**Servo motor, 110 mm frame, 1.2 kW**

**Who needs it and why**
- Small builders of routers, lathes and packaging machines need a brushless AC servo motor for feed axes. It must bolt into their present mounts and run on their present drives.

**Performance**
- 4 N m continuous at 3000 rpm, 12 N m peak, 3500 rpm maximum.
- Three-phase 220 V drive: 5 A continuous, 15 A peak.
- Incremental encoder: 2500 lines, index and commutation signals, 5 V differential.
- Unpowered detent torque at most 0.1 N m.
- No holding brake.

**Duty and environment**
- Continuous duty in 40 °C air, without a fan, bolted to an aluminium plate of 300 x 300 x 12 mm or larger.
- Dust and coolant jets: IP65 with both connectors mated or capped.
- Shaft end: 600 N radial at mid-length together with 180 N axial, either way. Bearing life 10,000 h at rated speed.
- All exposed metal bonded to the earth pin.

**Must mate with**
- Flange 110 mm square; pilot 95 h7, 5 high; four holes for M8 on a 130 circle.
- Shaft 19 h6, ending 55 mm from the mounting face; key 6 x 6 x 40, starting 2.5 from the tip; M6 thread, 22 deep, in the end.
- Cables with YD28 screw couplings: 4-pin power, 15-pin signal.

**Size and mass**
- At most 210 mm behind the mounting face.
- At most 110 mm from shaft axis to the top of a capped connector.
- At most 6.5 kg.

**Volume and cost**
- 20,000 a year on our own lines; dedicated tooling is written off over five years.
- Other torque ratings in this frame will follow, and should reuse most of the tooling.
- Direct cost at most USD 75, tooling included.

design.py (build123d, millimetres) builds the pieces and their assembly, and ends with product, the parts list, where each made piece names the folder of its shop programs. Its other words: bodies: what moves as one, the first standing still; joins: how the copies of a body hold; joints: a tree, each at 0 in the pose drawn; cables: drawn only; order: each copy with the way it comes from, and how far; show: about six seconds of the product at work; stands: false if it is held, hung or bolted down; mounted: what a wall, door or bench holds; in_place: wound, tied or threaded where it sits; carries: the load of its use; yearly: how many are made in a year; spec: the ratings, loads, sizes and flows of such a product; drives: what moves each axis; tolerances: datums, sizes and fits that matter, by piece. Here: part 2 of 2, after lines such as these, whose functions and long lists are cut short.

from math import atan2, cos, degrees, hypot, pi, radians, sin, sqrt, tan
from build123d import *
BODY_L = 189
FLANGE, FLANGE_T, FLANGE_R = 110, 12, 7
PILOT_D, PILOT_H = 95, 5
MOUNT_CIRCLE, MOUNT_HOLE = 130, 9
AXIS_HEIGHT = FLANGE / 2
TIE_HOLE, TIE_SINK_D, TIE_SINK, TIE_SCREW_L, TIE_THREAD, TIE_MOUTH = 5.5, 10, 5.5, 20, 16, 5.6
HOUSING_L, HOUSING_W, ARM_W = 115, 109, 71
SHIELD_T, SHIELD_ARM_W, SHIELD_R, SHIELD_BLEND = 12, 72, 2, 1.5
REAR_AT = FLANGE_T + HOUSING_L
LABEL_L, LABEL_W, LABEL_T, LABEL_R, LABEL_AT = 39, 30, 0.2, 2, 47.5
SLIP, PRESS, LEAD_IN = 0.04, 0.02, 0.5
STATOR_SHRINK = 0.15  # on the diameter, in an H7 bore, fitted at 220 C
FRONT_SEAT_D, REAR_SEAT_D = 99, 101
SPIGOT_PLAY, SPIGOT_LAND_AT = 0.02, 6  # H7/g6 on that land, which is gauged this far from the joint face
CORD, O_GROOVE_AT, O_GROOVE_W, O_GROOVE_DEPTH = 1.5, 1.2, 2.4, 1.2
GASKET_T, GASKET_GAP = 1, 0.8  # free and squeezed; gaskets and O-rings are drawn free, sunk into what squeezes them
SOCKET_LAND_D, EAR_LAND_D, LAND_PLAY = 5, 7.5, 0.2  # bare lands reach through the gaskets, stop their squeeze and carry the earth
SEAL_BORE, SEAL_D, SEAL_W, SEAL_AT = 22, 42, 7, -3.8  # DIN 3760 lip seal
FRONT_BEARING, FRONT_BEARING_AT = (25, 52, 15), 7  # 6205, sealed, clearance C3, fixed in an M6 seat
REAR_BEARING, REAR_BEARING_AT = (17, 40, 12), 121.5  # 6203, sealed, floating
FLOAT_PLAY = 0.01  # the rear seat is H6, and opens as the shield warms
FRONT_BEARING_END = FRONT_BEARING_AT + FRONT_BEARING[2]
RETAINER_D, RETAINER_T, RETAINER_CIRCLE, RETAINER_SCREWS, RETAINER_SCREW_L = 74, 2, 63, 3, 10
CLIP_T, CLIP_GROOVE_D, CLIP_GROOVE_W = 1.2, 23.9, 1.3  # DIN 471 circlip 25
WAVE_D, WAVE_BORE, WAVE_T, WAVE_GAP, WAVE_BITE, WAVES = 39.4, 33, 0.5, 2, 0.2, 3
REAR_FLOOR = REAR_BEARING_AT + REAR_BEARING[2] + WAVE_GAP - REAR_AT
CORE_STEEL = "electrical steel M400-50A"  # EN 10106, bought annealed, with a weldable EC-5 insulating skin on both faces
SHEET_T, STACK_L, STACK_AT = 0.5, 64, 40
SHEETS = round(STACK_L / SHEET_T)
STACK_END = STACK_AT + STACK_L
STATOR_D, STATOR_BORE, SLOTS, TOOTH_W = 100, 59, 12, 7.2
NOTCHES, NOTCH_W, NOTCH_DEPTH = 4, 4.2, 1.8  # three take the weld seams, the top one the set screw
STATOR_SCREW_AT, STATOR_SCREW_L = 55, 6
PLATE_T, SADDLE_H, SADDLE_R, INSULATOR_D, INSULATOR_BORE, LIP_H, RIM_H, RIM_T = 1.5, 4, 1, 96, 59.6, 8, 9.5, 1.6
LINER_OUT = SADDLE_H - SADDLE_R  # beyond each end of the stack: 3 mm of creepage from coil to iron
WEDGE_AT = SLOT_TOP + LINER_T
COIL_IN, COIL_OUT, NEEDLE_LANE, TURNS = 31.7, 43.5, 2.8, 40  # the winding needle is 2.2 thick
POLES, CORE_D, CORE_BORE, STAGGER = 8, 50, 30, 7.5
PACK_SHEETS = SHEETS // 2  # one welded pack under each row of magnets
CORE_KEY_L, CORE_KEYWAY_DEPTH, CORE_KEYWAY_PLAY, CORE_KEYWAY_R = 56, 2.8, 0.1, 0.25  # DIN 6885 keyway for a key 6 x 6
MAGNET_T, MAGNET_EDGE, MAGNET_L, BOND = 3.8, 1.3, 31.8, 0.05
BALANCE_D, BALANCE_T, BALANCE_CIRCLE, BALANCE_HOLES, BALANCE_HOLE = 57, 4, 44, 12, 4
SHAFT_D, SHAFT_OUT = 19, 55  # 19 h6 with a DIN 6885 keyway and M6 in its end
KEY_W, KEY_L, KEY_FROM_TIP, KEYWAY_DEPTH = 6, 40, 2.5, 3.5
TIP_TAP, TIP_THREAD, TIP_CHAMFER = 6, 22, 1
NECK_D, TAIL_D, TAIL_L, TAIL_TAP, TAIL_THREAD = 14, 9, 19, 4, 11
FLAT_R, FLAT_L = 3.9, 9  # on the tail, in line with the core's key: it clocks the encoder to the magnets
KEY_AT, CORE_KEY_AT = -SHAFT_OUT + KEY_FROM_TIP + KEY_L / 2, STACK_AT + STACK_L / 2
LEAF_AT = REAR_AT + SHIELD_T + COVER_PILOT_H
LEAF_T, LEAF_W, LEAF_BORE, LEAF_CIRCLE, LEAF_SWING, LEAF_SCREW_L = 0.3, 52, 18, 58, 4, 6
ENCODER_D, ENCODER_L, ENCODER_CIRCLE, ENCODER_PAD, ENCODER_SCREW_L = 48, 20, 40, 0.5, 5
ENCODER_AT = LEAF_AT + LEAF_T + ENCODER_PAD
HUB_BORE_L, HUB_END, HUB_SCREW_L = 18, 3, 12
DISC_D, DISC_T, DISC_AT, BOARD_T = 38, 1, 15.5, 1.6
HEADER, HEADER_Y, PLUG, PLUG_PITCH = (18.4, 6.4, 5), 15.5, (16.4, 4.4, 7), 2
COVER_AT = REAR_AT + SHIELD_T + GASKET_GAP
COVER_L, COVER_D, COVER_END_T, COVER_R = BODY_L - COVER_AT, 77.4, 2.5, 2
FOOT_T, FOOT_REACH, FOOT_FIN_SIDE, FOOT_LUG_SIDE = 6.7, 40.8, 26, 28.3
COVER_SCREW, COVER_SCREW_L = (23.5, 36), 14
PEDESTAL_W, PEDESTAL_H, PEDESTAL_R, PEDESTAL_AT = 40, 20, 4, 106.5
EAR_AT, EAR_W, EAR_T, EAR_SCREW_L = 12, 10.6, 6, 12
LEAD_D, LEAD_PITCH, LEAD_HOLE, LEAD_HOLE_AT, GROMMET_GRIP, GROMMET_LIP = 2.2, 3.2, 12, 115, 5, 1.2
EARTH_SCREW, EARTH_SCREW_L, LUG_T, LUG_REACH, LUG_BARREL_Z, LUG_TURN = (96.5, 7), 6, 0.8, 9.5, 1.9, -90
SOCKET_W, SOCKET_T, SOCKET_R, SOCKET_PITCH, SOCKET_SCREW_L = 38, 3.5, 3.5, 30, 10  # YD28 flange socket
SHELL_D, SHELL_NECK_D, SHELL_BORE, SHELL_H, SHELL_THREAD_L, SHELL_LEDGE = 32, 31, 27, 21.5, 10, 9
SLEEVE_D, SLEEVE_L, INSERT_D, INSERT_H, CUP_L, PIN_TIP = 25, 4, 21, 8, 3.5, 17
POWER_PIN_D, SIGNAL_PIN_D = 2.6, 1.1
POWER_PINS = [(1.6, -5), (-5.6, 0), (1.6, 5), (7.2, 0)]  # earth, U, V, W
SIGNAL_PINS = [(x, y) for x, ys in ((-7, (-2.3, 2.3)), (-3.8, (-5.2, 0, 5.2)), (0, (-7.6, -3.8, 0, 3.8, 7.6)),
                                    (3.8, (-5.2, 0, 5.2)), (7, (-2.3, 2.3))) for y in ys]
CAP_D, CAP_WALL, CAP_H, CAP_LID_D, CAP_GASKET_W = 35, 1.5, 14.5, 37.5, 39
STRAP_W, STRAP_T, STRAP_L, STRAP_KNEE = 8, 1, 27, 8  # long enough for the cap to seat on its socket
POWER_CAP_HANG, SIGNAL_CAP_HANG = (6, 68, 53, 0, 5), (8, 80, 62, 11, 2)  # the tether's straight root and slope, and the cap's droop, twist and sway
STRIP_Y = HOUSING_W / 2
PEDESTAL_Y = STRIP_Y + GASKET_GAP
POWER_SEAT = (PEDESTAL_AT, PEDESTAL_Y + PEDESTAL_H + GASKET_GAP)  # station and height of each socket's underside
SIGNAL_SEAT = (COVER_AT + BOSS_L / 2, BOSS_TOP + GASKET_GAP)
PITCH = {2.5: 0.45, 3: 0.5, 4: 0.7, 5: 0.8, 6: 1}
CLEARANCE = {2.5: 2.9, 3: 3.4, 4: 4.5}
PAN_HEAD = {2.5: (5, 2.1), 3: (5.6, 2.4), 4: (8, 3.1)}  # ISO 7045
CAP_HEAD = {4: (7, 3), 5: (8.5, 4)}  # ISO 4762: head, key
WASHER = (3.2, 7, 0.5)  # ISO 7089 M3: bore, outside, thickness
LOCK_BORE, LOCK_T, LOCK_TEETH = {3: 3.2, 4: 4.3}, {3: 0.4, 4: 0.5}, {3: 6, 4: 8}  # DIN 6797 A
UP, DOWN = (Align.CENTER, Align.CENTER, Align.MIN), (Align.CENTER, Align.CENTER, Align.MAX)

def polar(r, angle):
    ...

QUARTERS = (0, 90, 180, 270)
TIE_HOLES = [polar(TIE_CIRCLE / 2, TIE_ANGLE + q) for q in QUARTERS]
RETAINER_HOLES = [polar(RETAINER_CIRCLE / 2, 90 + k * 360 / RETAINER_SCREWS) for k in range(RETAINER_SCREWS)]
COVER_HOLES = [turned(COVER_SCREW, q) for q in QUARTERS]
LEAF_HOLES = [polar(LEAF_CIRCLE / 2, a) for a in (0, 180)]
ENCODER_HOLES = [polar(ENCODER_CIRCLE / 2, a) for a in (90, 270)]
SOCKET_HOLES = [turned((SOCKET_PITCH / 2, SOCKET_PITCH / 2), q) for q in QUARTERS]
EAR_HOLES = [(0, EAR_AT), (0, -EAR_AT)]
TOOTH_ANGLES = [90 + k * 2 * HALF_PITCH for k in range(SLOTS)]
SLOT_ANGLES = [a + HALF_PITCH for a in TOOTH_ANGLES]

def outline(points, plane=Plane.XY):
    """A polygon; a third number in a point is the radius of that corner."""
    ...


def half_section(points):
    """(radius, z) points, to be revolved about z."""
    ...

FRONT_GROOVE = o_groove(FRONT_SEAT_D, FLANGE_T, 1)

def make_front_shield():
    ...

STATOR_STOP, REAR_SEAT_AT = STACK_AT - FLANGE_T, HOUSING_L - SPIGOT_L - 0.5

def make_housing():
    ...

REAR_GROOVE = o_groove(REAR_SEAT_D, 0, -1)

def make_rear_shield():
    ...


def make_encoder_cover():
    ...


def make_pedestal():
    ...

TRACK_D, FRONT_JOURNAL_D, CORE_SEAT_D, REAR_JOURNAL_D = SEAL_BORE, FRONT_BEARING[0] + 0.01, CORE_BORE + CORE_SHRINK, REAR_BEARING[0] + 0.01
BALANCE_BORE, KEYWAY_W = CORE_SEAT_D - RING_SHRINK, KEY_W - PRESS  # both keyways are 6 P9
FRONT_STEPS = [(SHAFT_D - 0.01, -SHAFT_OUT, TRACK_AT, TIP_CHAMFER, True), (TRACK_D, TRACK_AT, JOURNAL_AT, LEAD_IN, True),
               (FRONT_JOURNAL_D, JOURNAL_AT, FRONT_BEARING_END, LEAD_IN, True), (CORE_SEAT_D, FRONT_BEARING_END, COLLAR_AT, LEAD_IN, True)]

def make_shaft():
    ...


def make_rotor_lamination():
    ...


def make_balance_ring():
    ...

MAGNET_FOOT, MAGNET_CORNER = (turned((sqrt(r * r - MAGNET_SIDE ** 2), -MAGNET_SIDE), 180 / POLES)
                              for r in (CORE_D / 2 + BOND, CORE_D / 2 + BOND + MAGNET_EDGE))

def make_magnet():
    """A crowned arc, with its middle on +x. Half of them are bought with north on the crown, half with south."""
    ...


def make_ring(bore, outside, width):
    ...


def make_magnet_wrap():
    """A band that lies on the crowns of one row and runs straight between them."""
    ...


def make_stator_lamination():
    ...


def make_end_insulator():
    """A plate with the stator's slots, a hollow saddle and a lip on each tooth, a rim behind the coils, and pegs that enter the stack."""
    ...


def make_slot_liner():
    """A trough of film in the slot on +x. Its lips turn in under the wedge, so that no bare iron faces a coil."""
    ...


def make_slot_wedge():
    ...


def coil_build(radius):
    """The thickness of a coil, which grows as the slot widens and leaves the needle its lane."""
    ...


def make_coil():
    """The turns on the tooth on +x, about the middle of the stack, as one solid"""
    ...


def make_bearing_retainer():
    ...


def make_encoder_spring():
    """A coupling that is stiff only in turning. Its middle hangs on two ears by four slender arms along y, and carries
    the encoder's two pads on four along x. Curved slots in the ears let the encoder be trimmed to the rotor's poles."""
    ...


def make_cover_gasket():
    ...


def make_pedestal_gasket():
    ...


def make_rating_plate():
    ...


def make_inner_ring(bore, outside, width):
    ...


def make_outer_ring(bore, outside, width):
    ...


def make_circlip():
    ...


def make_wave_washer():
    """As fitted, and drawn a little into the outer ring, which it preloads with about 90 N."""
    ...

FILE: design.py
def make_lip_seal():
    """Closed toward the outside; its lip and its rim are drawn as they are before fitting."""
    shaft, rim = SEAL_BORE / 2, SEAL_D / 2 + 0.1
    with BuildPart() as seal:
        revolve(half_section([(shaft + 0.1, 0), (shaft + 2.5, 0), (shaft + 3, 0.5), (rim - 2.5, 0.5), (rim - 2, 0),
                              (rim, 0, 0.5), (rim, SEAL_W - 0.6), (rim - 0.5, SEAL_W), (rim - 1.8, SEAL_W),
                              (rim - 1.8, 1.8, 0.5), (shaft + 2.6, 1.8, 0.5), (shaft + 2.6, 5.6), (shaft + 0.7, 5.6),
                              (shaft - 0.25, 4.6), (shaft + 1, 1.6), (shaft + 0.1, 0.6)]), Axis.Z)
    return seal.part


def o_ring_bore(seat_d):
    return round(seat_d - 2 * CORD)


def make_o_ring(seat_d):
    with BuildPart() as ring:
        Torus((o_ring_bore(seat_d) + CORD) / 2, CORD / 2)
    return ring.part


def make_key(length):
    with BuildPart() as key:
        with BuildSketch():
            SlotOverall(length, KEY_W)
        extrude(amount=KEY_W)
        chamfer(key.edges().filter_by(Plane.XY), 0.3)
    return key.part


def make_encoder_body():
    """Base, bearing boss and wall, with two pads for the spring."""
    hub = NECK_D / 2 + 0.05
    with BuildPart() as body:
        revolve(half_section([(hub, 0), (ENCODER_D / 2, 0), (ENCODER_D / 2, ENCODER_L), (ENCODER_D / 2 - 2, ENCODER_L),
                              (ENCODER_D / 2 - 2, 7), (13, 7), (13, DISC_AT - 2), (hub, DISC_AT - 2)]), Axis.Z)
        with Locations(*ENCODER_HOLES):
            Cylinder(3, ENCODER_PAD, align=DOWN)
            Cylinder(2.5 / 2, 12, mode=Mode.SUBTRACT)
        with Locations((0, -DISC_D / 2 + 2, 7)):  # the lamp under the disc's tracks
            Cylinder(2.5, DISC_AT - 8, align=UP)
    return body.part


def make_encoder_hub():
    """The flat in its bore lies at the disc's index mark, and holds the hub while its screw is tightened."""
    end, flat, flat_at = HUB_BORE_L + HUB_END, FLAT_R + PRESS, HUB_BORE_L - FLAT_L + LEAD_IN
    with BuildPart() as hub:
        revolve(half_section([(TAIL_D / 2, 0), (NECK_D / 2, 0), (NECK_D / 2, DISC_AT - 1.5), (11, DISC_AT - 1.5), (11, DISC_AT),
                              (NECK_D / 2, DISC_AT), (NECK_D / 2, end), (CLEARANCE[4] / 2, end), (CLEARANCE[4] / 2, HUB_BORE_L),
                              (TAIL_D / 2, HUB_BORE_L)]), Axis.Z)
        extrude(outline([(-TAIL_D / 2, flat_at), (-flat, flat_at + 1), (-flat, HUB_BORE_L), (-TAIL_D / 2 - 1, HUB_BORE_L)], Plane.YZ), TAIL_D / 3, both=True)
    return hub.part


def make_encoder_disc():
    return make_ring(NECK_D, DISC_D, DISC_T)


def make_encoder_board():
    """With the light sensor under it, and two line drivers and a comparator on it."""
    with BuildPart() as board:
        add(make_ring(NECK_D + 2, ENCODER_D, BOARD_T))
        with Locations((0, -DISC_D / 2 + 3, 0)):
            Box(9, 7, ENCODER_L - DISC_AT - DISC_T - 0.6, align=DOWN)
        with Locations(*[Rot(0, 0, a) * Pos(15, 0, BOARD_T) for a in (0, 180, 270)]):
            Box(4.4, 10, 1.6, align=UP)
    return board.part


def make_encoder_header():
    with BuildPart() as header:
        Box(*HEADER, align=UP)
        with Locations((0, 0, 1)):
            Box(*PLUG, align=UP, mode=Mode.SUBTRACT)
            with Locations((0, PLUG[1] / 2)):
                Box(3.2, 3, PLUG[2], align=UP, mode=Mode.SUBTRACT)
    return header.part


def make_encoder_plug():
    with BuildPart() as plug:
        Box(PLUG[0] + PRESS, PLUG[1] + PRESS, PLUG[2], align=UP)
        with Locations((0, PLUG[1] / 2)):  # its key
            Box(3, 1.6, PLUG[2], align=UP)
    return plug.part


def make_socket_shell():
    thread = [(SHELL_D / 2 - 0.5 * (k % 2 == 0), SHELL_H - SHELL_THREAD_L + k / 2) for k in range(2 * SHELL_THREAD_L)]  # drawn as rings
    with BuildPart() as shell:
        with BuildSketch():
            RectangleRounded(SOCKET_W, SOCKET_W, SOCKET_R)
        extrude(amount=SOCKET_T)
        fillet(shell.edges().group_by(Axis.Z)[-1], 0.5)
        Hole(INSERT_D / 2)
        revolve(half_section([(INSERT_D / 2, -SLEEVE_L), (SLEEVE_D / 2, -SLEEVE_L), (SLEEVE_D / 2, 1), (SHELL_NECK_D / 2, 1),
                              *thread, (SHELL_D / 2 - 0.5, SHELL_H), (SHELL_BORE / 2 + 0.3, SHELL_H), (SHELL_BORE / 2, SHELL_H - 0.3),
                              (SHELL_BORE / 2, SHELL_LEDGE), (INSERT_D / 2, SHELL_LEDGE)]), Axis.Z)
        with Locations(*[Rot(0, 0, a) * Pos(SHELL_BORE / 2, 0, SHELL_LEDGE) for a in (65, 125, 270)]):  # keys for the plug
            Box(1.6, 1, SHELL_H - SHELL_LEDGE - 1.5, align=UP)
        with Locations(*SOCKET_HOLES):
            Hole(CLEARANCE[3] / 2)
    return shell.part


def make_socket_insert(pins, pin_d):
    with BuildPart() as insert:
        with Locations((0, 0, -SLEEVE_L)):
            Cylinder(INSERT_D / 2, SLEEVE_L + INSERT_H, align=UP)
        with Locations(*[(x, y, INSERT_H) for x, y in pins]):
            Cone(pin_d / 2 + 0.7 + pin_d / 4, pin_d / 2 + 0.5 + pin_d / 4, 0.8, align=UP)
            Hole(pin_d / 2)
    return insert.part


def make_socket_pin(d):
    """Round at the tip, with its solder cup below the insert."""
    with BuildPart() as pin:
        revolve(half_section([(0, -SLEEVE_L - CUP_L), (d / 2 + 0.25, -SLEEVE_L - CUP_L), (d / 2 + 0.25, -SLEEVE_L), (d / 2, -SLEEVE_L),
                              (d / 2, PIN_TIP, 0.45 * d), (0, PIN_TIP)]), Axis.Z)
    return pin.part


def along_tether(share, root, slope, droop, twist, sway):
    """A place on a tether that bends down from the socket's flange to its steepest slope, and then back to its cap."""
    def bend(length, angle):
        radius = length / radians(angle)
        return Pos(0, 0, -radius) * Rot(angle, 0, 0) * Pos(0, 0, radius)

    run, path = max(share * STRAP_L - root, 0), Pos(0, -min(share * STRAP_L, root), 0)
    for length, whole, angle in ((min(run, STRAP_KNEE), STRAP_KNEE, slope), (run - STRAP_KNEE, STRAP_L - root - STRAP_KNEE, droop - slope)):
        if length > 0:
            path *= bend(length, angle * length / whole)
    return Pos(0, -CAP_GASKET_W / 2, STRAP_T / 2) * Rot(0, 0, sway * share) * path * Rot(0, twist * share, 0)


def make_dust_cap(*hang):
    """The socket's own gasket, tether and cap in one soft piece, hanging open toward -y."""
    steps, lid = 12, 1.5
    with BuildPart() as cup:
        with BuildSketch():
            Circle(CAP_LID_D / 2)
            add(outline([(-STRAP_W, 3 - CAP_LID_D / 2), (-2.5, -5 - CAP_LID_D / 2, 2.5), (2.5, -5 - CAP_LID_D / 2, 2.5), (STRAP_W, 3 - CAP_LID_D / 2)]))  # the pull tab
        extrude(amount=lid)
        r = CAP_D / 2 - CAP_WALL
        beads = [p for z in (10, 6) for p in ((r, z + 0.6), (r - 0.4, z), (r, z - 0.6))]
        revolve(half_section([(r, 1), (CAP_D / 2, 1), (CAP_D / 2, CAP_H, 0.5), (r, CAP_H, 0.5), *beads]), Axis.Z)
        revolve(half_section([(12.5, 0), (14, 0), (14, 0.4), (12.5, 0.4)]), Axis.Z, mode=Mode.SUBTRACT)
    with BuildPart() as cap:
        for k in range(steps + 1):
            with BuildSketch(Plane(along_tether(k / steps, *hang) * Rot(90, 0, 0))):
                Rectangle(STRAP_W + (2.5 if k in (0, steps) else 0), STRAP_T)
        loft()
        with BuildSketch():
            RectangleRounded(CAP_GASKET_W, CAP_GASKET_W, SOCKET_R)
            Circle(SLEEVE_D / 2 + 0.3, mode=Mode.SUBTRACT)
            with Locations(*SOCKET_HOLES):
                Circle((SOCKET_LAND_D + LAND_PLAY) / 2, mode=Mode.SUBTRACT)
        extrude(amount=GASKET_T)
        with Locations(along_tether(1, *hang) * Pos(0, 1 - CAP_LID_D / 2, -lid / 2)):
            add(cup.part)
    return cap.part


def make_earth_lug():
    """A ring terminal; its barrel points along +x."""
    with BuildPart() as lug:
        Cylinder(4, LUG_T, align=UP)
        Box(LUG_REACH - 3, 3.4, LUG_T, align=(Align.MIN, Align.CENTER, Align.MIN))
        with Locations(Pos(LUG_REACH, 0, LUG_BARREL_Z) * Rot(0, 90, 0)):
            Cylinder(1.8, 4.5, align=DOWN)
        Hole(LOCK_BORE[4] / 2)
    return lug.part


def make_lock_washer(size):
    """Its teeth are twisted and bite through paint; they are drawn pressed flat"""
    with BuildPart() as washer:
        add(make_ring(LOCK_BORE[size], 2 * size, LOCK_T[size]))
        with PolarLocations(size, LOCK_TEETH[size]):
            Box(0.45 * size, 1.2, LOCK_T[size], align=UP, mode=Mode.SUBTRACT)
    return washer.part


def make_lead_grommet():
    """Its flange lies on z = 0, and its bead catches behind the wall. It grips each lead, so that their slack stays in the pedestal."""
    hole, foot = LEAD_HOLE / 2, -GROMMET_GRIP - 1
    with BuildPart() as grommet:
        revolve(half_section([(0, GROMMET_LIP), (hole + GROMMET_LIP, GROMMET_LIP, 0.5), (hole + GROMMET_LIP, 0), (hole, 0), (hole, -GROMMET_GRIP),
                              (hole + 0.4, -GROMMET_GRIP), (hole - 0.3, foot), (0, foot)]), Axis.Z)
        with GridLocations(0, LEAD_PITCH, 1, 3):
            Hole(LEAD_D / 2)
    return grommet.part


def shank(size, length):
    return [(0, -length), (0.38 * size, -length), (size / 2, 0.12 * size - length), (size / 2, 0)]


def make_pan_screw(size, length):
    d, h = PAN_HEAD[size]
    with BuildPart() as screw:
        revolve(half_section([*shank(size, length), (d / 2, 0), (d / 2, h, 0.55 * h), (0, h)]), Axis.Z)
        with BuildSketch(Plane.XY.offset(h)):
            Rectangle(size, size / 4)
            Rectangle(size / 4, size)
        extrude(amount=-0.6 * h, mode=Mode.SUBTRACT)
    return screw.part


def make_cap_screw(size, length):
    d, key = CAP_HEAD[size]
    with BuildPart() as screw:
        revolve(half_section([*shank(size, length), (d / 2, 0), (d / 2, 0.9 * size), (0.45 * d, size), (0, size)]), Axis.Z)
        with BuildSketch(Plane.XY.offset(size)):
            RegularPolygon(key / 2, 6, major_radius=False)
        extrude(amount=-0.55 * size, mode=Mode.SUBTRACT)
    return screw.part


def make_set_screw(size, length):
    with BuildPart() as screw:
        revolve(half_section([*shank(size, length), (0, 0)]), Axis.Z)
        with BuildSketch():
            RegularPolygon(size / 4, 6, major_radius=False)
        extrude(amount=-0.58 * size, mode=Mode.SUBTRACT)
    return screw.part


# ================================================================ placing
def on_axis(station, x=0.0, y=0.0, turn=0.0):
    """For pieces built along the motor's axis."""
    return Plane((station, x, AXIS_HEIGHT + y), x_dir=(0, 1, 0), z_dir=(1, 0, 0)).location * Rot(0, 0, turn)


def on_top(station, y, along=0.0, across=0.0, up=0.0):
    """For pieces that stand on the socket side, y above the axis."""
    return Pos(station + along, across, AXIS_HEIGHT + y + up)


FLIP = Rot(0, 180, 0)  # turns a piece to face forward
SQUEEZE = GASKET_T - GASKET_GAP
BOARD_AT = ENCODER_AT + ENCODER_L
PLUG_AT = BOARD_AT + BOARD_T + 1
ROWS = [(STACK_AT, STAGGER / 2), (STACK_AT + STACK_L / 2, -STAGGER / 2)]
MAGNETS = [(station + (STACK_L / 2 - MAGNET_L) / 2, skew + (k + 0.5) * 360 / POLES) for station, skew in ROWS for k in range(POLES)]
SEATS = (POWER_SEAT, SIGNAL_SEAT)
LUG_Y = STRIP_Y + LOCK_T[4]  # the washer under the lug bites into the housing, the one over it locks the screw

if __name__ == "__main__":
    stator_sheet, rotor_sheet = make_stator_lamination(), make_rotor_lamination()
    insulator, liner, wedge, coil = make_end_insulator(), make_slot_liner(), make_slot_wedge(), make_coil()
    magnet, wrap, balance_ring, shell = make_magnet(), make_magnet_wrap(), make_balance_ring(), make_socket_shell()
    power_pin, signal_pin = make_socket_pin(POWER_PIN_D), make_socket_pin(SIGNAL_PIN_D)
    shield_screw, washer = make_cap_screw(5, TIE_SCREW_L), make_ring(*WASHER)
    retainer_screw, cover_screw = make_pan_screw(4, RETAINER_SCREW_L), make_pan_screw(3, COVER_SCREW_L)
    socket_screw, pedestal_screw = make_pan_screw(3, SOCKET_SCREW_L), make_cap_screw(4, EAR_SCREW_L)
    spring_screw, encoder_screw = make_pan_screw(3, LEAF_SCREW_L), make_pan_screw(2.5, ENCODER_SCREW_L)
    lock_m3, lock_m4 = make_lock_washer(3), make_lock_washer(4)
    earth = on_top(EARTH_SCREW[0], LUG_Y, across=EARTH_SCREW[1])
    assembly = Compound(children=[
        on_axis(0) * make_front_shield(),  # Front shield-1
        on_axis(FLANGE_T) * make_housing(),  # Housing-1
        on_axis(REAR_AT) * make_rear_shield(),  # Rear shield-1
        on_axis(COVER_AT) * make_encoder_cover(),  # Encoder cover-1
        on_axis(COVER_AT - GASKET_GAP - SQUEEZE / 2) * make_cover_gasket(),  # Cover gasket-1
        on_top(PEDESTAL_AT, PEDESTAL_Y) * make_pedestal(),  # Pedestal-1
        on_top(PEDESTAL_AT, STRIP_Y - SQUEEZE / 2) * make_pedestal_gasket(),  # Pedestal gasket-1
        on_top(LABEL_AT, STRIP_Y) * make_rating_plate(),  # Rating plate-1
        *[on_axis(STACK_AT + k * SHEET_T) * stator_sheet for k in range(SHEETS)],  # Stator lamination
        on_axis(STACK_AT) * FLIP * insulator,  # End insulator-1
        on_axis(STACK_END) * insulator,  # End insulator-2
        *[on_axis(STACK_AT - LINER_OUT, turn=a) * liner for a in SLOT_ANGLES],  # Slot liner
        *[on_axis(STACK_AT - LINER_OUT, *polar(WEDGE_AT, a), a) * wedge for a in SLOT_ANGLES],  # Slot wedge
        *[on_axis(STACK_AT + STACK_L / 2, turn=a) * coil for a in TOOTH_ANGLES],  # Coil
        on_top(STATOR_SCREW_AT, (STATOR_D / 2 - NOTCH_DEPTH) + STATOR_SCREW_L) * make_set_screw(4, STATOR_SCREW_L),  # Stator screw-1
        on_axis(0) * make_shaft(),  # Shaft-1
        on_top(KEY_AT, KEYWAY_DEPTH - SHAFT_D / 2 - KEY_W) * make_key(KEY_L),  # Key-1
        on_top(CORE_KEY_AT, KEYWAY_DEPTH - CORE_BORE / 2 - KEY_W) * make_key(CORE_KEY_L),  # Core key-1
        *[on_axis(STACK_AT + k * SHEET_T) * rotor_sheet for k in range(PACK_SHEETS)],  # Rotor lamination
        *[on_axis(STACK_AT + (k + 1) * SHEET_T) * FLIP * rotor_sheet for k in range(PACK_SHEETS, SHEETS)],  # Rotor lamination
        *[on_axis(station) * balance_ring for station in (STACK_AT - BALANCE_T, STACK_END)],  # Balance ring
        *[on_axis(station, turn=a) * magnet for station, a in MAGNETS[::2]],  # North magnet
        *[on_axis(station, turn=a) * magnet for station, a in MAGNETS[1::2]],  # South magnet
        *[on_axis(station, turn=a) * wrap for station, a in MAGNETS[::POLES]],  # Magnet wrap
        on_axis(FRONT_BEARING_AT) * make_inner_ring(*FRONT_BEARING),  # Front bearing inner ring-1
        on_axis(FRONT_BEARING_AT) * make_outer_ring(*FRONT_BEARING),  # Front bearing outer ring-1
        on_axis(REAR_BEARING_AT) * make_inner_ring(*REAR_BEARING),  # Rear bearing inner ring-1
        on_axis(REAR_BEARING_AT) * make_outer_ring(*REAR_BEARING),  # Rear bearing outer ring-1
        on_axis(FRONT_BEARING_END) * make_bearing_retainer(),  # Bearing retainer-1
        *[on_axis(FRONT_BEARING_END + RETAINER_T, *p) * lock_m4 for p in RETAINER_HOLES],  # Lock washer M4
        *[on_axis(FRONT_BEARING_END + RETAINER_T + LOCK_T[4], *p) * retainer_screw for p in RETAINER_HOLES],  # Retainer screw
        on_axis(FRONT_BEARING_AT - CLIP_T) * make_circlip(),  # Circlip-1
        on_axis(REAR_AT + REAR_FLOOR - WAVE_GAP - WAVE_BITE) * make_wave_washer(),  # Wave washer-1
        on_axis(SEAL_AT) * make_lip_seal(),  # Lip seal-1
        on_axis(sum(FRONT_GROOVE[1:]) / 2) * make_o_ring(FRONT_SEAT_D),  # Front O-ring-1
        on_axis(REAR_AT + sum(REAR_GROOVE[1:]) / 2) * make_o_ring(REAR_SEAT_D),  # Rear O-ring-1
        *[on_axis(TIE_SINK, *p) * FLIP * shield_screw for p in TIE_HOLES],  # Shield screw
        *[on_axis(REAR_AT + SHIELD_T - TIE_SINK, *p) * shield_screw for p in TIE_HOLES],  # Shield screw
        on_axis(ENCODER_AT) * make_encoder_body(),  # Encoder body-1
        on_axis(ENCODER_AT) * make_encoder_hub(),  # Encoder hub-1
        on_axis(ENCODER_AT + DISC_AT) * make_encoder_disc(),  # Encoder disc-1
        on_axis(BOARD_AT) * make_encoder_board(),  # Encoder board-1
        on_axis(BOARD_AT + BOARD_T, y=HEADER_Y) * make_encoder_header(),  # Encoder header-1
        on_axis(PLUG_AT, y=HEADER_Y) * make_encoder_plug(),  # Encoder plug-1
        on_axis(LEAF_AT) * make_encoder_spring(),  # Encoder spring-1
        *[on_axis(LEAF_AT, *p) * FLIP * encoder_screw for p in ENCODER_HOLES],  # Encoder screw
        *[on_axis(LEAF_AT + LEAF_T, *p) * washer for p in LEAF_HOLES],  # Washer
        *[on_axis(LEAF_AT + LEAF_T + WASHER[2], *p) * lock_m3 for p in LEAF_HOLES],  # Lock washer M3
        *[on_axis(LEAF_AT + LEAF_T + WASHER[2] + LOCK_T[3], *p) * spring_screw for p in LEAF_HOLES],  # Spring screw
        on_axis(ENCODER_AT + HUB_BORE_L + HUB_END) * lock_m4,  # Lock washer M4-4
        on_axis(ENCODER_AT + HUB_BORE_L + HUB_END + LOCK_T[4]) * make_cap_screw(TAIL_TAP, HUB_SCREW_L),  # Hub screw-1
        *[on_axis(COVER_AT + FOOT_T, *p) * lock_m3 for p in COVER_HOLES],  # Lock washer M3
        *[on_axis(COVER_AT + FOOT_T + LOCK_T[3], *p) * cover_screw for p in COVER_HOLES],  # Cover screw
        on_top(LEAD_HOLE_AT, STRIP_Y) * make_lead_grommet(),  # Lead grommet-1
        *[on_top(PEDESTAL_AT, PEDESTAL_Y, *p, EAR_T) * lock_m4 for p in EAR_HOLES],  # Lock washer M4
        *[on_top(PEDESTAL_AT, PEDESTAL_Y, *p, EAR_T + LOCK_T[4]) * pedestal_screw for p in EAR_HOLES],  # Pedestal screw
        earth * Rot(0, 0, LUG_TURN) * make_earth_lug(),  # Earth lug-1
        *[earth * Pos(0, 0, z) * lock_m4 for z in (-LOCK_T[4], LUG_T)],  # Lock washer M4
        earth * Pos(0, 0, LUG_T + LOCK_T[4]) * make_pan_screw(4, EARTH_SCREW_L),  # Earth screw-1
        on_top(*POWER_SEAT) * shell,  # Power socket-1
        on_top(*POWER_SEAT) * make_socket_insert(POWER_PINS, POWER_PIN_D),  # Power insert-1
        *[on_top(*POWER_SEAT, *p) * power_pin for p in POWER_PINS],  # Power pin
        on_top(*POWER_SEAT, up=SQUEEZE / 2 - GASKET_T) * make_dust_cap(*POWER_CAP_HANG),  # Power dust cap-1
        on_top(*SIGNAL_SEAT) * shell,  # Signal socket-1

        on_top(*SIGNAL_SEAT) * make_socket_insert(SIGNAL_PINS, SIGNAL_PIN_D),  # Signal insert-1
        *[on_top(*SIGNAL_SEAT, *p) * signal_pin for p in SIGNAL_PINS],  # Signal pin
        on_top(*SIGNAL_SEAT, up=SQUEEZE / 2 - GASKET_T) * make_dust_cap(*SIGNAL_CAP_HANG),  # Signal dust cap-1
        *[on_top(*seat, *p, SOCKET_T) * washer for seat in SEATS for p in SOCKET_HOLES],  # Washer
        *[on_top(*seat, *p, SOCKET_T + WASHER[2]) * lock_m3 for seat in SEATS for p in SOCKET_HOLES],  # Lock washer M3
        *[on_top(*seat, *p, SOCKET_T + LOCK_T[3] + WASHER[2]) * socket_screw for seat in SEATS for p in SOCKET_HOLES],  # Socket screw
    ])


# ================================================================ wiring
def spot(station, x, y):
    return [station, x, AXIS_HEIGHT + y]


def wire(d, colour, *points):
    return {"d": d, "finish": f"{colour} plastic", "through": [["frame", list(p), list(way)] for p, way in points]}


def solder_cup(seat, pin):
    return spot(seat[0] + pin[0], pin[1], seat[1] - SLEEVE_L - CUP_L), (0, 0, -1)


def coil_end(radius):
    return STACK_END + SADDLE_H + coil_build(radius)


def round_axis(station, radius, angle, way, rise=0.0, inward=0.0):
    """A point of a wire that runs round the axis; way is +1 or -1."""
    (tx, ty), (rx, ry) = polar(way, angle + 90), polar(inward, angle)
    return spot(station, *polar(radius, angle)), (rise, tx - rx, ty - ry)


# All twelve coils are wound alike: each starts COIL_TAIL degrees above its middle, and finishes as far below it.
LINK_D, SIGNAL_D, LINK_LIFT, COIL_TAIL = 1.6, 0.9, 2, 4
# U, W and V, as they lie in the grommet: colour, pin, the lead's bend below the grommet (station, x, y), first coil, radius of the links
PHASES = [("black", POWER_PINS[1], (115.5, 6, 42), 60, 41.5),
          ("brown", POWER_PINS[3], (115, -1.4, 42.5), 90, 38.5),
          ("blue", POWER_PINS[2], (117, -11, 35), 120, 35.5)]
# The slack of each lead in the pedestal, from its pin on: along, across, height over the housing.
# It lets the solder cups be drawn 30 clear of the pedestal's rim.
PHASE_SLACK = [[(-7, 4, 10), (-7.5, 10.5, 10), (-5.5, 15, 14), (-0.5, 15.5, 18), (6, 13, 18), (10.5, 7, 12.5)],
               [(-6.5, -8.5, 8.5), (-14.5, -2, 7), (-9, 12, 7.5), (0, 15.5, 14.5), (9, 13.5, 16.5), (13, 5, 13.5)],
               [(9.5, -4.5, 10), (7.5, -13.5, 14.5), (-4, -14.5, 17.5), (-15, -1.5, 10), (-7, 9.5, 13), (5, 5.5, 14)]]
EARTH_SLACK = [(-11, -3, 10.5), (-15, 6.5, 17.5), (-7, 13, 19), (5.5, 9.5, 12), (10.5, -4.5, 15.5), (-4, -14.5, 13.5)]
SIGNAL_COLOURS = ["grey", "red", "black", "blue", "green", "yellow", "#1c3a78", "#1c5a2c", "#9a8a1c", "brown", "#b4b4b4", "white",
                  "#4a2c14", "#5a5a5a", "#d8d0c0"]  # shell, 5 V, 0 V, A B Z +, A B Z -, U V W +, U V W -


def link(start, end, radius, end_radius):
    """A sleeved link that rises from the finish of one coil, runs round behind the others and comes down on the next."""
    steps = round((start - end) / 15)
    level = [round_axis(coil_end(radius) + LINK_LIFT, radius, start + (end - start) * k / steps, -1) for k in range(1, steps)]
    return wire(LINK_D, "#e6c84a", round_axis(coil_end(radius), radius, start, -1, 0.5), *level,
                round_axis(coil_end(end_radius), end_radius, end, -1, -0.4, (radius - end_radius) / 6))


def winding_links():
    """Four coils in series in each phase, from finish to start; the last finishes of the three are joined in the star point."""
    links, finishes = [], []
    for *_, first, radius in PHASES:
        coils = [first - quarter for quarter in QUARTERS]
        links += [link(a - COIL_TAIL, b + COIL_TAIL, radius, radius) for a, b in zip(coils, coils[1:])]
        finishes.append((coils[-1] - COIL_TAIL, radius))
    return links + [link(start, end, radius, end_radius) for (end, end_radius), (start, radius) in zip(finishes, finishes[1:])]


def strand(points, first, last=None):
    """The points with their directions, each midway between its two legs."""
    legs = [(Vector(b) - Vector(a)).normalized() for a, b in zip(points, points[1:])]
    return list(zip(points, [first, *[tuple(before + after) for before, after in zip(legs, legs[1:])], last or tuple(legs[-1])]))


def through_pedestal(pin, slack, end, way):
    """A lead from its solder cup, round its slack, to the place and direction in which it leaves the pedestal."""
    cup, down = solder_cup(POWER_SEAT, pin)
    points = [cup, *[spot(PEDESTAL_AT + along, x, STRIP_Y + height) for along, x, height in slack], end]
    return strand(points, tuple(Vector(down) + (Vector(points[1]) - Vector(cup)).normalized()), way)


def phase_leads():
    """Below the grommet each runs taut to the start of one of the three nearest coils."""
    leads, down = [], (0, 0, -1)
    for k, ((colour, pin, bend, first, radius), slack) in enumerate(zip(PHASES, PHASE_SLACK)):
        top, foot = [spot(LEAD_HOLE_AT, (1 - k) * LEAD_PITCH, STRIP_Y + y) for y in (GROMMET_LIP, -GROMMET_GRIP - 1)]
        start = spot(coil_end(radius), *polar(radius, first + COIL_TAIL))
        leads.append(wire(LEAD_D, colour, *through_pedestal(pin, slack, top, down), *strand([foot, spot(*bend), start], down)))
    return leads


def earth_lead():
    """The longest in the pedestal, so that it is the last to pull taut."""
    barrel = spot(EARTH_SCREW[0], EARTH_SCREW[1] - LUG_REACH, LUG_Y + LUG_BARREL_Z)
    return wire(LEAD_D, "#7fb81e", *through_pedestal(POWER_PINS[0], EARTH_SLACK, barrel, (0, 1, 0)))


def signal_wires():
    """They make a service loop behind the encoder, so that the cover comes off before the plug is pulled."""
    wires, across = [], sorted(SIGNAL_PINS, key=lambda p: (-p[1], p[0]))
    paired = [pin for k in range(0, len(across), 2) for pin in sorted(across[k:k + 2])]
    for k, (pin, colour) in enumerate(zip(paired, SIGNAL_COLOURS)):
        column, row = k // 2, (k % 2 - 0.5) * PLUG_PITCH
        x, y, mouth, lane = (column - 3.5) * PLUG_PITCH, HEADER_Y + row, PLUG_AT + PLUG[2], BODY_L - COVER_END_T - 2 - column
        level = 29 + pin[0] / 3
        loop = [round_axis(lane, radius + row, angle, 1) for radius, angle in ((27, 135), (25, 190), (23, 250), (21, 310), (19, 10))]
        wires.append(wire(SIGNAL_D, colour, solder_cup(SIGNAL_SEAT, pin), (spot(SIGNAL_SEAT[0] + pin[0] + 6, pin[1], level), (1, 0, 0)),
                          (spot(lane, pin[1] - 4, level), (0, -1, 0)), *loop, (spot(lane, x + 4, y), (0, -1, 0)), (spot(mouth, x, y), (-1, 0, 0))))
    return wires


# ================================================================ product
def copies(name, count, first=1):
    return [f"{name}-{k}" for k in range(first, first + count)]


def put(names, way, travel):
    return {"put": [names] if isinstance(names, str) else names, "from": way, "travel": travel}


def made(folder, material, finish, **more):
    return {"folder": folder, "material": material, "finish": finish, **more}


def bought(name, material, finish, **more):
    return {"bought": name, "material": material, "finish": finish, **more}


def fit(d, z, size):
    """A round face at z on its piece's axis, with its band on the diameter as drawn."""
    return {"at": [*polar(d / 2, 45), z], "size": size}


FRONT, REAR, TOP, BOTTOM = [-1, 0, 0], [1, 0, 0], [0, 0, 1], [0, 0, -1]
BLACK = "#17181a paint"
SPIGOT_BAND = [SPIGOT_PLAY - 0.034, SPIGOT_PLAY - 0.012]  # g6
STATOR_SHEETS, ROTOR_SHEETS = copies("Stator lamination", SHEETS), copies("Rotor lamination", SHEETS)
PACKS = {"front pack": ROTOR_SHEETS[:PACK_SHEETS], "rear pack": ROTOR_SHEETS[PACK_SHEETS:][::-1]}
MAGNET_COPIES = [f"{pole} magnet-{k + 1}" for k in range(len(MAGNETS) // 2) for pole in ("North", "South")]
MAGNET = f"NdFeB arc magnet N38SH, nickel-plated, {MAGNET_T} x {2 * MAGNET_CORNER[1]:.1f} x {MAGNET_L}"
ENCODER = "hollow-shaft optical encoder 48 mm, bore 9 with a flat at the index, 2500 lines, ABZ and UVW for 8 poles, 5 V 0.2 A"
POWER_SOCKET = "flange socket YD28, bare under its flange, 4 pins, 25 A 500 V"
SIGNAL_SOCKET = "flange socket YD28, bare under its flange, 15 pins, 5 A 250 V"
ENCODER_PARTS = ["Encoder body-1", "Encoder hub-1", "Encoder disc-1", "Encoder board-1", "Encoder header-1"]

product = {
    "name": "AC servo motor",
    "yearly": 20000,
    "pieces": {
        "Front shield": made("front_shield", "aluminium A380", BLACK),  # its turned face and pilot stay bright
        "Housing": made("housing", "aluminium 6063-T6", BLACK),
        "Rear shield": made("rear_shield", "aluminium A380", BLACK),
        "Encoder cover": made("encoder_cover", "aluminium A380", BLACK),
        "Pedestal": made("pedestal", "aluminium A380", BLACK),
        "Shaft": made("shaft", "steel C45", "steel"),
        "Stator lamination": made("stator_lamination", CORE_STEEL, "steel"),  # the strip's own skin insulates each sheet from the next
        "Rotor lamination": made("rotor_lamination", CORE_STEEL, "steel"),
        "Balance ring": made("balance_ring", "brass C360", "brass"),
        "End insulator": made("end_insulator", "PA6-GF30 V0", "#e8e2cf plastic"),
        "Slot liner": made("slot_liner", "PET", "white plastic"),
        "Slot wedge": made("slot_wedge", "PA6-GF30 V0", "#e8e2cf plastic"),
        "Bearing retainer": made("bearing_retainer", "steel DC01", "zinc steel"),
        "Encoder spring": made("encoder_spring", "stainless spring steel 301", "stainless steel"),
        "Cover gasket": made("cover_gasket", "rubber NBR", "black rubber"),
        "Pedestal gasket": made("pedestal_gasket", "rubber NBR", "black rubber"),
        "Rating plate": made("rating_plate", "PET", "white plastic"),
        "Coil": bought(f"enamelled copper wire 1.0 class F, {TURNS} turns", "copper", "copper", grams=48),
        "North magnet": bought(f"{MAGNET}, north on its crown", "NdFeB", "chrome", grams=14),
        "South magnet": bought(f"{MAGNET}, south on its crown", "NdFeB", "chrome", grams=14),
        "Magnet wrap": bought("glass-fibre banding tape 0.2, with resin", "glass fibre", "clear", grams=2),
        "Front bearing inner ring": {"bought": "BEARING 6205", "grams": 38},
        "Front bearing outer ring": {"bought": "BEARING 6205", "grams": 90},
        "Rear bearing inner ring": {"bought": "BEARING 6203", "grams": 18},
        "Rear bearing outer ring": {"bought": "BEARING 6203", "grams": 47},
        "Circlip": bought("circlip DIN 471 25 x 1.2", "spring steel", "blackened steel", flexible=True),
        "Wave washer": bought(f"bearing preload wave washer {WAVE_D} x {WAVE_BORE} x {WAVE_T}, free height 3.5", "spring steel", "blackened steel", flexible=True),
        "Lip seal": bought("rotary shaft seal DIN 3760 AS 22 x 42 x 7 NBR", "rubber NBR", "black rubber"),
        "Front O-ring": {"bought": f"ORING {o_ring_bore(FRONT_SEAT_D)}x{CORD}", "material": "rubber NBR"},
        "Rear O-ring": {"bought": f"ORING {o_ring_bore(REAR_SEAT_D)}x{CORD}", "material": "rubber NBR"},
        "Key": bought(f"parallel key DIN 6885 A {KEY_W} x {KEY_W} x {KEY_L}", "steel C45", "steel"),
        "Core key": bought(f"parallel key DIN 6885 A {KEY_W} x {KEY_W} x {CORE_KEY_L}", "steel C45", "steel"),
        "Encoder body": bought(ENCODER, "aluminium", "aluminium", grams=55, threads=[
            {"male": False, "d": 2.5, "pitch": PITCH[2.5], "from": [x, y, -ENCODER_PAD], "to": [x, y, 6]} for x, y in ENCODER_HOLES]),
        "Encoder hub": bought(ENCODER, "stainless steel 304", "stainless steel", grams=19),
        "Encoder disc": bought(ENCODER, "glass", "clear", grams=2.5),
        "Encoder board": bought(ENCODER, "FR4", "#1f7a3a plastic", grams=7),
        "Encoder header": bought(ENCODER, "PA6", "black plastic", grams=1),
        "Encoder plug": bought("keyed crimp plug, 2 x 8 ways at 2 mm, 2 A", "PA6", "white plastic", grams=1),
        "Power socket": bought(POWER_SOCKET, "aluminium", BLACK),
        "Power insert": bought(POWER_SOCKET, "PBT-GF30 V0", "#74777b plastic"),
        "Power pin": bought(POWER_SOCKET, "brass", "chrome"),
        "Signal socket": bought(SIGNAL_SOCKET, "aluminium", BLACK),
        "Signal insert": bought(SIGNAL_SOCKET, "PBT-GF30 V0", "#5c5f63 plastic"),
        "Signal pin": bought(SIGNAL_SOCKET, "brass", "chrome"),
        "Power dust cap": bought("YD28 dust cap with tether and flange gasket", "TPE", "#17181a plastic"),
        "Signal dust cap": bought("YD28 dust cap with tether and flange gasket", "TPE", "#17181a plastic"),
        "Lead grommet": bought(f"strain-relief grommet, hole {LEAD_HOLE}, wall {GROMMET_GRIP}, for three leads of {LEAD_D}", "silicone", "black rubber"),
        "Earth lug": bought("ring terminal M4 for 1.5 mm2", "copper", "tin"),
        "Shield screw": {"bought": f"ISO4762 M5x{TIE_SCREW_L}", "finish": "zinc steel"},  # with a locking patch to DIN 267-27
        "Hub screw": {"bought": f"ISO4762 M4x{HUB_SCREW_L}"},
        "Stator screw": {"bought": f"ISO4026 M4x{STATOR_SCREW_L}"},  # with a patch that locks and seals it
        "Retainer screw": {"bought": f"ISO7045 M4x{RETAINER_SCREW_L}"},
        "Earth screw": {"bought": f"ISO7045 M4x{EARTH_SCREW_L}"},
        "Cover screw": {"bought": f"ISO7045 M3x{COVER_SCREW_L}", "finish": "zinc steel"},
        "Socket screw": {"bought": f"ISO7045 M3x{SOCKET_SCREW_L}", "finish": "zinc steel"},
        "Pedestal screw": {"bought": f"ISO4762 M4x{EAR_SCREW_L}"},
        "Spring screw": {"bought": f"ISO7045 M3x{LEAF_SCREW_L}"},
        "Encoder screw": {"bought": f"ISO7045 M2.5x{ENCODER_SCREW_L}"},  # with a locking patch
        "Washer": {"bought": "ISO7089 M3", "finish": "zinc steel"},
        "Lock washer M3": bought("toothed lock washer DIN 6797 A M3", "spring steel", "zinc steel"),
        "Lock washer M4": bought("toothed lock washer DIN 6797 A M4", "spring steel", "zinc steel"),
    },
    "tolerances": {
        "Housing": {"features": [fit(STATOR_D, STATOR_STOP + STACK_L / 2, "H7"), fit(FRONT_SEAT_D, SPIGOT_LAND_AT, "H7"),
                                 fit(REAR_SEAT_D, HOUSING_L - SPIGOT_LAND_AT, "H7")]},
        "Stator lamination": {"features": [fit(STATOR_D + STATOR_SHRINK, SHEET_T / 2, [-0.05, 0.05])]},
        "Balance ring": {"features": [fit(BALANCE_BORE, BALANCE_T / 2, "JS7")]},
        "Shaft": {"features": [fit(CORE_SEAT_D, CORE_KEY_AT, [-0.007, 0.006]),  # 30 r6
                               fit(FRONT_JOURNAL_D, FRONT_BEARING_AT + FRONT_BEARING[2] / 2, [-0.008, 0.001]),  # 25 k5
                               fit(FRONT_STEPS[0][0], KEY_AT, [-0.003, 0.01])]},  # 19 h6
        "Front shield": {"features": [fit(PILOT_D - PRESS, -PILOT_H / 2, [-0.015, 0.02]),  # 95 h7
                                      fit(FRONT_SEAT_D - SPIGOT_PLAY, FLANGE_T + SPIGOT_LAND_AT, SPIGOT_BAND),
                                      fit(FRONT_BEARING[1] - PRESS, FRONT_BEARING_AT + FRONT_BEARING[2] / 2, [-0.004, 0.015])]},  # 52 M6
        "Rear shield": {"features": [fit(REAR_SEAT_D - SPIGOT_PLAY, -SPIGOT_LAND_AT, SPIGOT_BAND),
                                     fit(REAR_BEARING[1] + FLOAT_PLAY, REAR_FLOOR - REAR_BEARING[2] / 2, [-0.01, 0.006])]},  # 40 H6
    },
    "bodies": {
        "frame": ["Front shield-1"],
        "rotor": ["Shaft-1", "Key-1", "Core key-1", *ROTOR_SHEETS, *copies("Balance ring", 2), *MAGNET_COPIES, *copies("Magnet wrap", 2),
                  "Front bearing inner ring-1", "Rear bearing inner ring-1", "Circlip-1", "Encoder hub-1", "Encoder disc-1", "Hub screw-1", "Lock washer M4-4"],
    },
    "joins": [
        *[[a, b, "weld"] for a, b in zip(STATOR_SHEETS, STATOR_SHEETS[1:])],  # laser seams along the notches
        *[[sheet, "Housing-1", "press"] for sheet in STATOR_SHEETS],
        *[[c, insulator_copy, "tie"] for c in copies("Coil", SLOTS) for insulator_copy in copies("End insulator", 2)],
        *[[a, b, "glue"] for a, b in zip(copies("Slot liner", SLOTS), copies("Coil", SLOTS))],  # the impregnating varnish
        *[[a, b, "glue"] for a, b in zip(copies("Slot wedge", SLOTS), copies("Coil", SLOTS))],
        *[[a, b, "weld"] for pack in PACKS.values() for a, b in zip(pack, pack[1:])],  # laser seams, without filler, along the crests of four ribs
        *[[piece, "Shaft-1", "press"] for piece in ROTOR_SHEETS + copies("Balance ring", 2)],  # the key clocks the packs, and the rings shut them in
        *[[m, ROTOR_SHEETS[PACK_SHEETS // 2 + k // POLES * PACK_SHEETS], "glue"] for k, m in enumerate(MAGNET_COPIES)],
        *[[f"Magnet wrap-{k // POLES + 1}", m, "glue"] for k, m in enumerate(MAGNET_COPIES)],  # its own resin
        ["Front bearing inner ring-1", "Shaft-1", "press"],
        ["Front bearing outer ring-1", "Front shield-1", "press"],
        ["Rear bearing inner ring-1", "Shaft-1", "press"],
        ["Key-1", "Shaft-1", "press"],
        ["Core key-1", "Shaft-1", "press"],
        ["Circlip-1", "Shaft-1", "snap"],
        ["Lip seal-1", "Front shield-1", "press"],
        ["Lead grommet-1", "Housing-1", "snap"],
        ["Encoder plug-1", "Encoder header-1", "press"],
        ["Rating plate-1", "Housing-1", "glue"],
    ],
    "joints": [{"name": "shaft", "type": "hinge", "on": "frame", "moves": "rotor", "at": spot(0, 0, 0), "axis": REAR}],
    "drives": [{"joint": "shaft", "by": ["Coil-1", "North magnet-1"], "rated": 4, "peak": 12, "speed": 3500 * 6, "brake": False}],  # 3000 rpm rated, 3500 at most
    # Rails, both from the separate drive, which also holds the fuses, the overload trip and the stop circuit.
    # The motor has no brake, fan or thermal sensor.
    # 220 V three-phase, 5 A rated and 15 A peak: power pins 2, 3, 4, then black, blue and brown leads of 1.5 mm2 to phases U, V, W,
    #   each four coils in series, in star. Power pin 1: green-yellow lead to the earth lug on the housing. The pedestal stands on the
    #   housing, and each socket on its seat, metal to metal on bare lands; toothed washers bond the cover.
    # 5 V, 0.2 A: signal pins 2 and 3 to the encoder's plug. Pins 4 to 15 return A, B, Z, U, V, W as pairs; pin 1 is the screen.
    "cables": [*phase_leads(), earth_lead(), *winding_links(), *signal_wires()],
    "order": [
        {"group": "stator", "steps": [
            {"put": STATOR_SHEETS[:1]}, *[put(sheet, REAR, 1) for sheet in STATOR_SHEETS[1:]],
            put("End insulator-1", FRONT, 15), put("End insulator-2", REAR, 15), put(copies("Slot liner", SLOTS), REAR, 80),
            {"put": copies("Coil", SLOTS), "in_place": "wound"}, put(copies("Slot wedge", SLOTS), REAR, 80)]},
        # Links and leads are laced to the coil ends and varnished with them. The grommet goes down the leads, and grips them taut.
        {"group": "wound housing", "steps": [{"put": ["Housing-1"]}, put("@stator", REAR, 100), put("Stator screw-1", TOP, 10),
                                             put("Lead grommet-1", TOP, 10)]},
        # Each of the rotor's two like packs is stacked on a keyed mandrel, welded and reamed. They go on warm, the rear one turned over.
        *[{"group": name, "steps": [{"put": pack[:1]}, *[put(sheet, way, 1) for sheet in pack[1:]]]} for (name, pack), way in zip(PACKS.items(), (REAR, FRONT))],
        {"group": "rotor", "steps": [
            {"put": ["Shaft-1"]}, put("Balance ring-2", FRONT, 170), put("Core key-1", BOTTOM, 10),
            put("@rear pack", FRONT, 165), put("@front pack", FRONT, 130), put("Balance ring-1", FRONT, 100),
            *[put(copy, [0, *polar(1, angle)], 15) for copy, (_, angle) in zip(MAGNET_COPIES, MAGNETS)],
            *[{"put": [band], "in_place": "wound"} for band in copies("Magnet wrap", 2)],
            put(["Rear bearing inner ring-1", "Rear bearing outer ring-1"], REAR, 50)]},
        {"group": "rear end", "steps": [
            {"put": ["Rear shield-1"]}, put("Rear O-ring-1", FRONT, 15), put("Wave washer-1", FRONT, 25)]},
        {"group": "encoder", "steps": [
            {"put": ENCODER_PARTS}, put("Encoder spring-1", FRONT, 10), put(copies("Encoder screw", 2), FRONT, 10)]},
        {"group": "cover", "steps": [
            {"put": ["Encoder cover-1"]}, put("Signal dust cap-1", TOP, 60),
            put(["Signal socket-1", "Signal insert-1", *copies("Signal pin", len(SIGNAL_PINS))], TOP, 20),
            put(copies("Washer", 4, 7), TOP, 25), put(copies("Lock washer M3", 4, 11), TOP, 25), put(copies("Socket screw", 4, 5), TOP, 30)]},
        {"put": ["Front shield-1"]},
        put(["Front bearing inner ring-1", "Front bearing outer ring-1"], REAR, 25),
        put("Bearing retainer-1", REAR, 10), put(copies("Lock washer M4", RETAINER_SCREWS), REAR, 10), put(copies("Retainer screw", RETAINER_SCREWS), REAR, 15),
        put("Front O-ring-1", REAR, 20),
        put("@rotor", REAR, 90), put("Circlip-1", FRONT, 70), put("Lip seal-1", FRONT, 65),
        put("@wound housing", REAR, 155), put(copies("Shield screw", 4), FRONT, 30),
        put("@rear end", REAR, 50), put(copies("Shield screw", 4, 5), REAR, 30),
        put("Lock washer M4-7", TOP, 10), put("Earth lug-1", TOP, 10), put("Lock washer M4-8", TOP, 10), put("Earth screw-1", TOP, 10),
        put("Pedestal gasket-1", TOP, 10), put("Pedestal-1", TOP, 15), put(copies("Lock washer M4", 2, 5), TOP, 20), put(copies("Pedestal screw", 2), TOP, 30),
        # The four leads are soldered with the socket held above the pedestal, and coil up under it as it is turned and lowered.
        put("Power dust cap-1", TOP, 45), put(["Power socket-1", "Power insert-1", *copies("Power pin", len(POWER_PINS))], TOP, 20),
        put(copies("Washer", 4, 3), TOP, 25), put(copies("Lock washer M3", 4, 7), TOP, 25), put(copies("Socket screw", 4), TOP, 30),
        put("@encoder", REAR, 25), put("Lock washer M4-4", REAR, 15), put("Hub screw-1", REAR, 20),
        # Direct current from U to V locks the rotor; the encoder is turned in the spring's slots to its U edge, and screwed tight.
        put(copies("Washer", 2), REAR, 30), put(copies("Lock washer M3", 2), REAR, 30), put(copies("Spring screw", 2), REAR, 35),
        put("Cover gasket-1", REAR, 40), put("Encoder plug-1", REAR, 10),  # plugged in on its service loop, with the cover held aside
        put("@cover", REAR, 40), put(copies("Lock washer M3", 4, 3), REAR, 50), put(copies("Cover screw", 4), REAR, 60),
        put("Key-1", BOTTOM, 10), put("Rating plate-1", TOP, 10),
    ],
    "show": [{"move": {"shaft": 180}, "seconds": 1.2}, {"move": {"shaft": 90}, "seconds": 0.8},
             {"move": {"shaft": 1170}, "seconds": 2.5, "steady": True}, {"move": {"shaft": 720}, "seconds": 1.5}],
    "carries": [{"on": ["Shaft-1"], "newtons": 600}],
    "stands": False,
    "mounted": ["Front shield-1"],
    "spec": {
        "grams": 5700, "volts": 220, "watts": 1200, "ip": 65,  # with plugs or caps on both sockets
        "size": [BODY_L + SHAFT_OUT, None, None],
        "mates": [["Front shield-1", f"PCD {MOUNT_CIRCLE}"], ["Shaft-1", f"M{TIP_TAP}"]],
        "loads": [{"joint": "shaft", "newton_metres": 12}, {"on": "Shaft-1", "newtons": 180, "way": REAR, "at": spot(-SHAFT_OUT, 0, 0)}],
    },
}
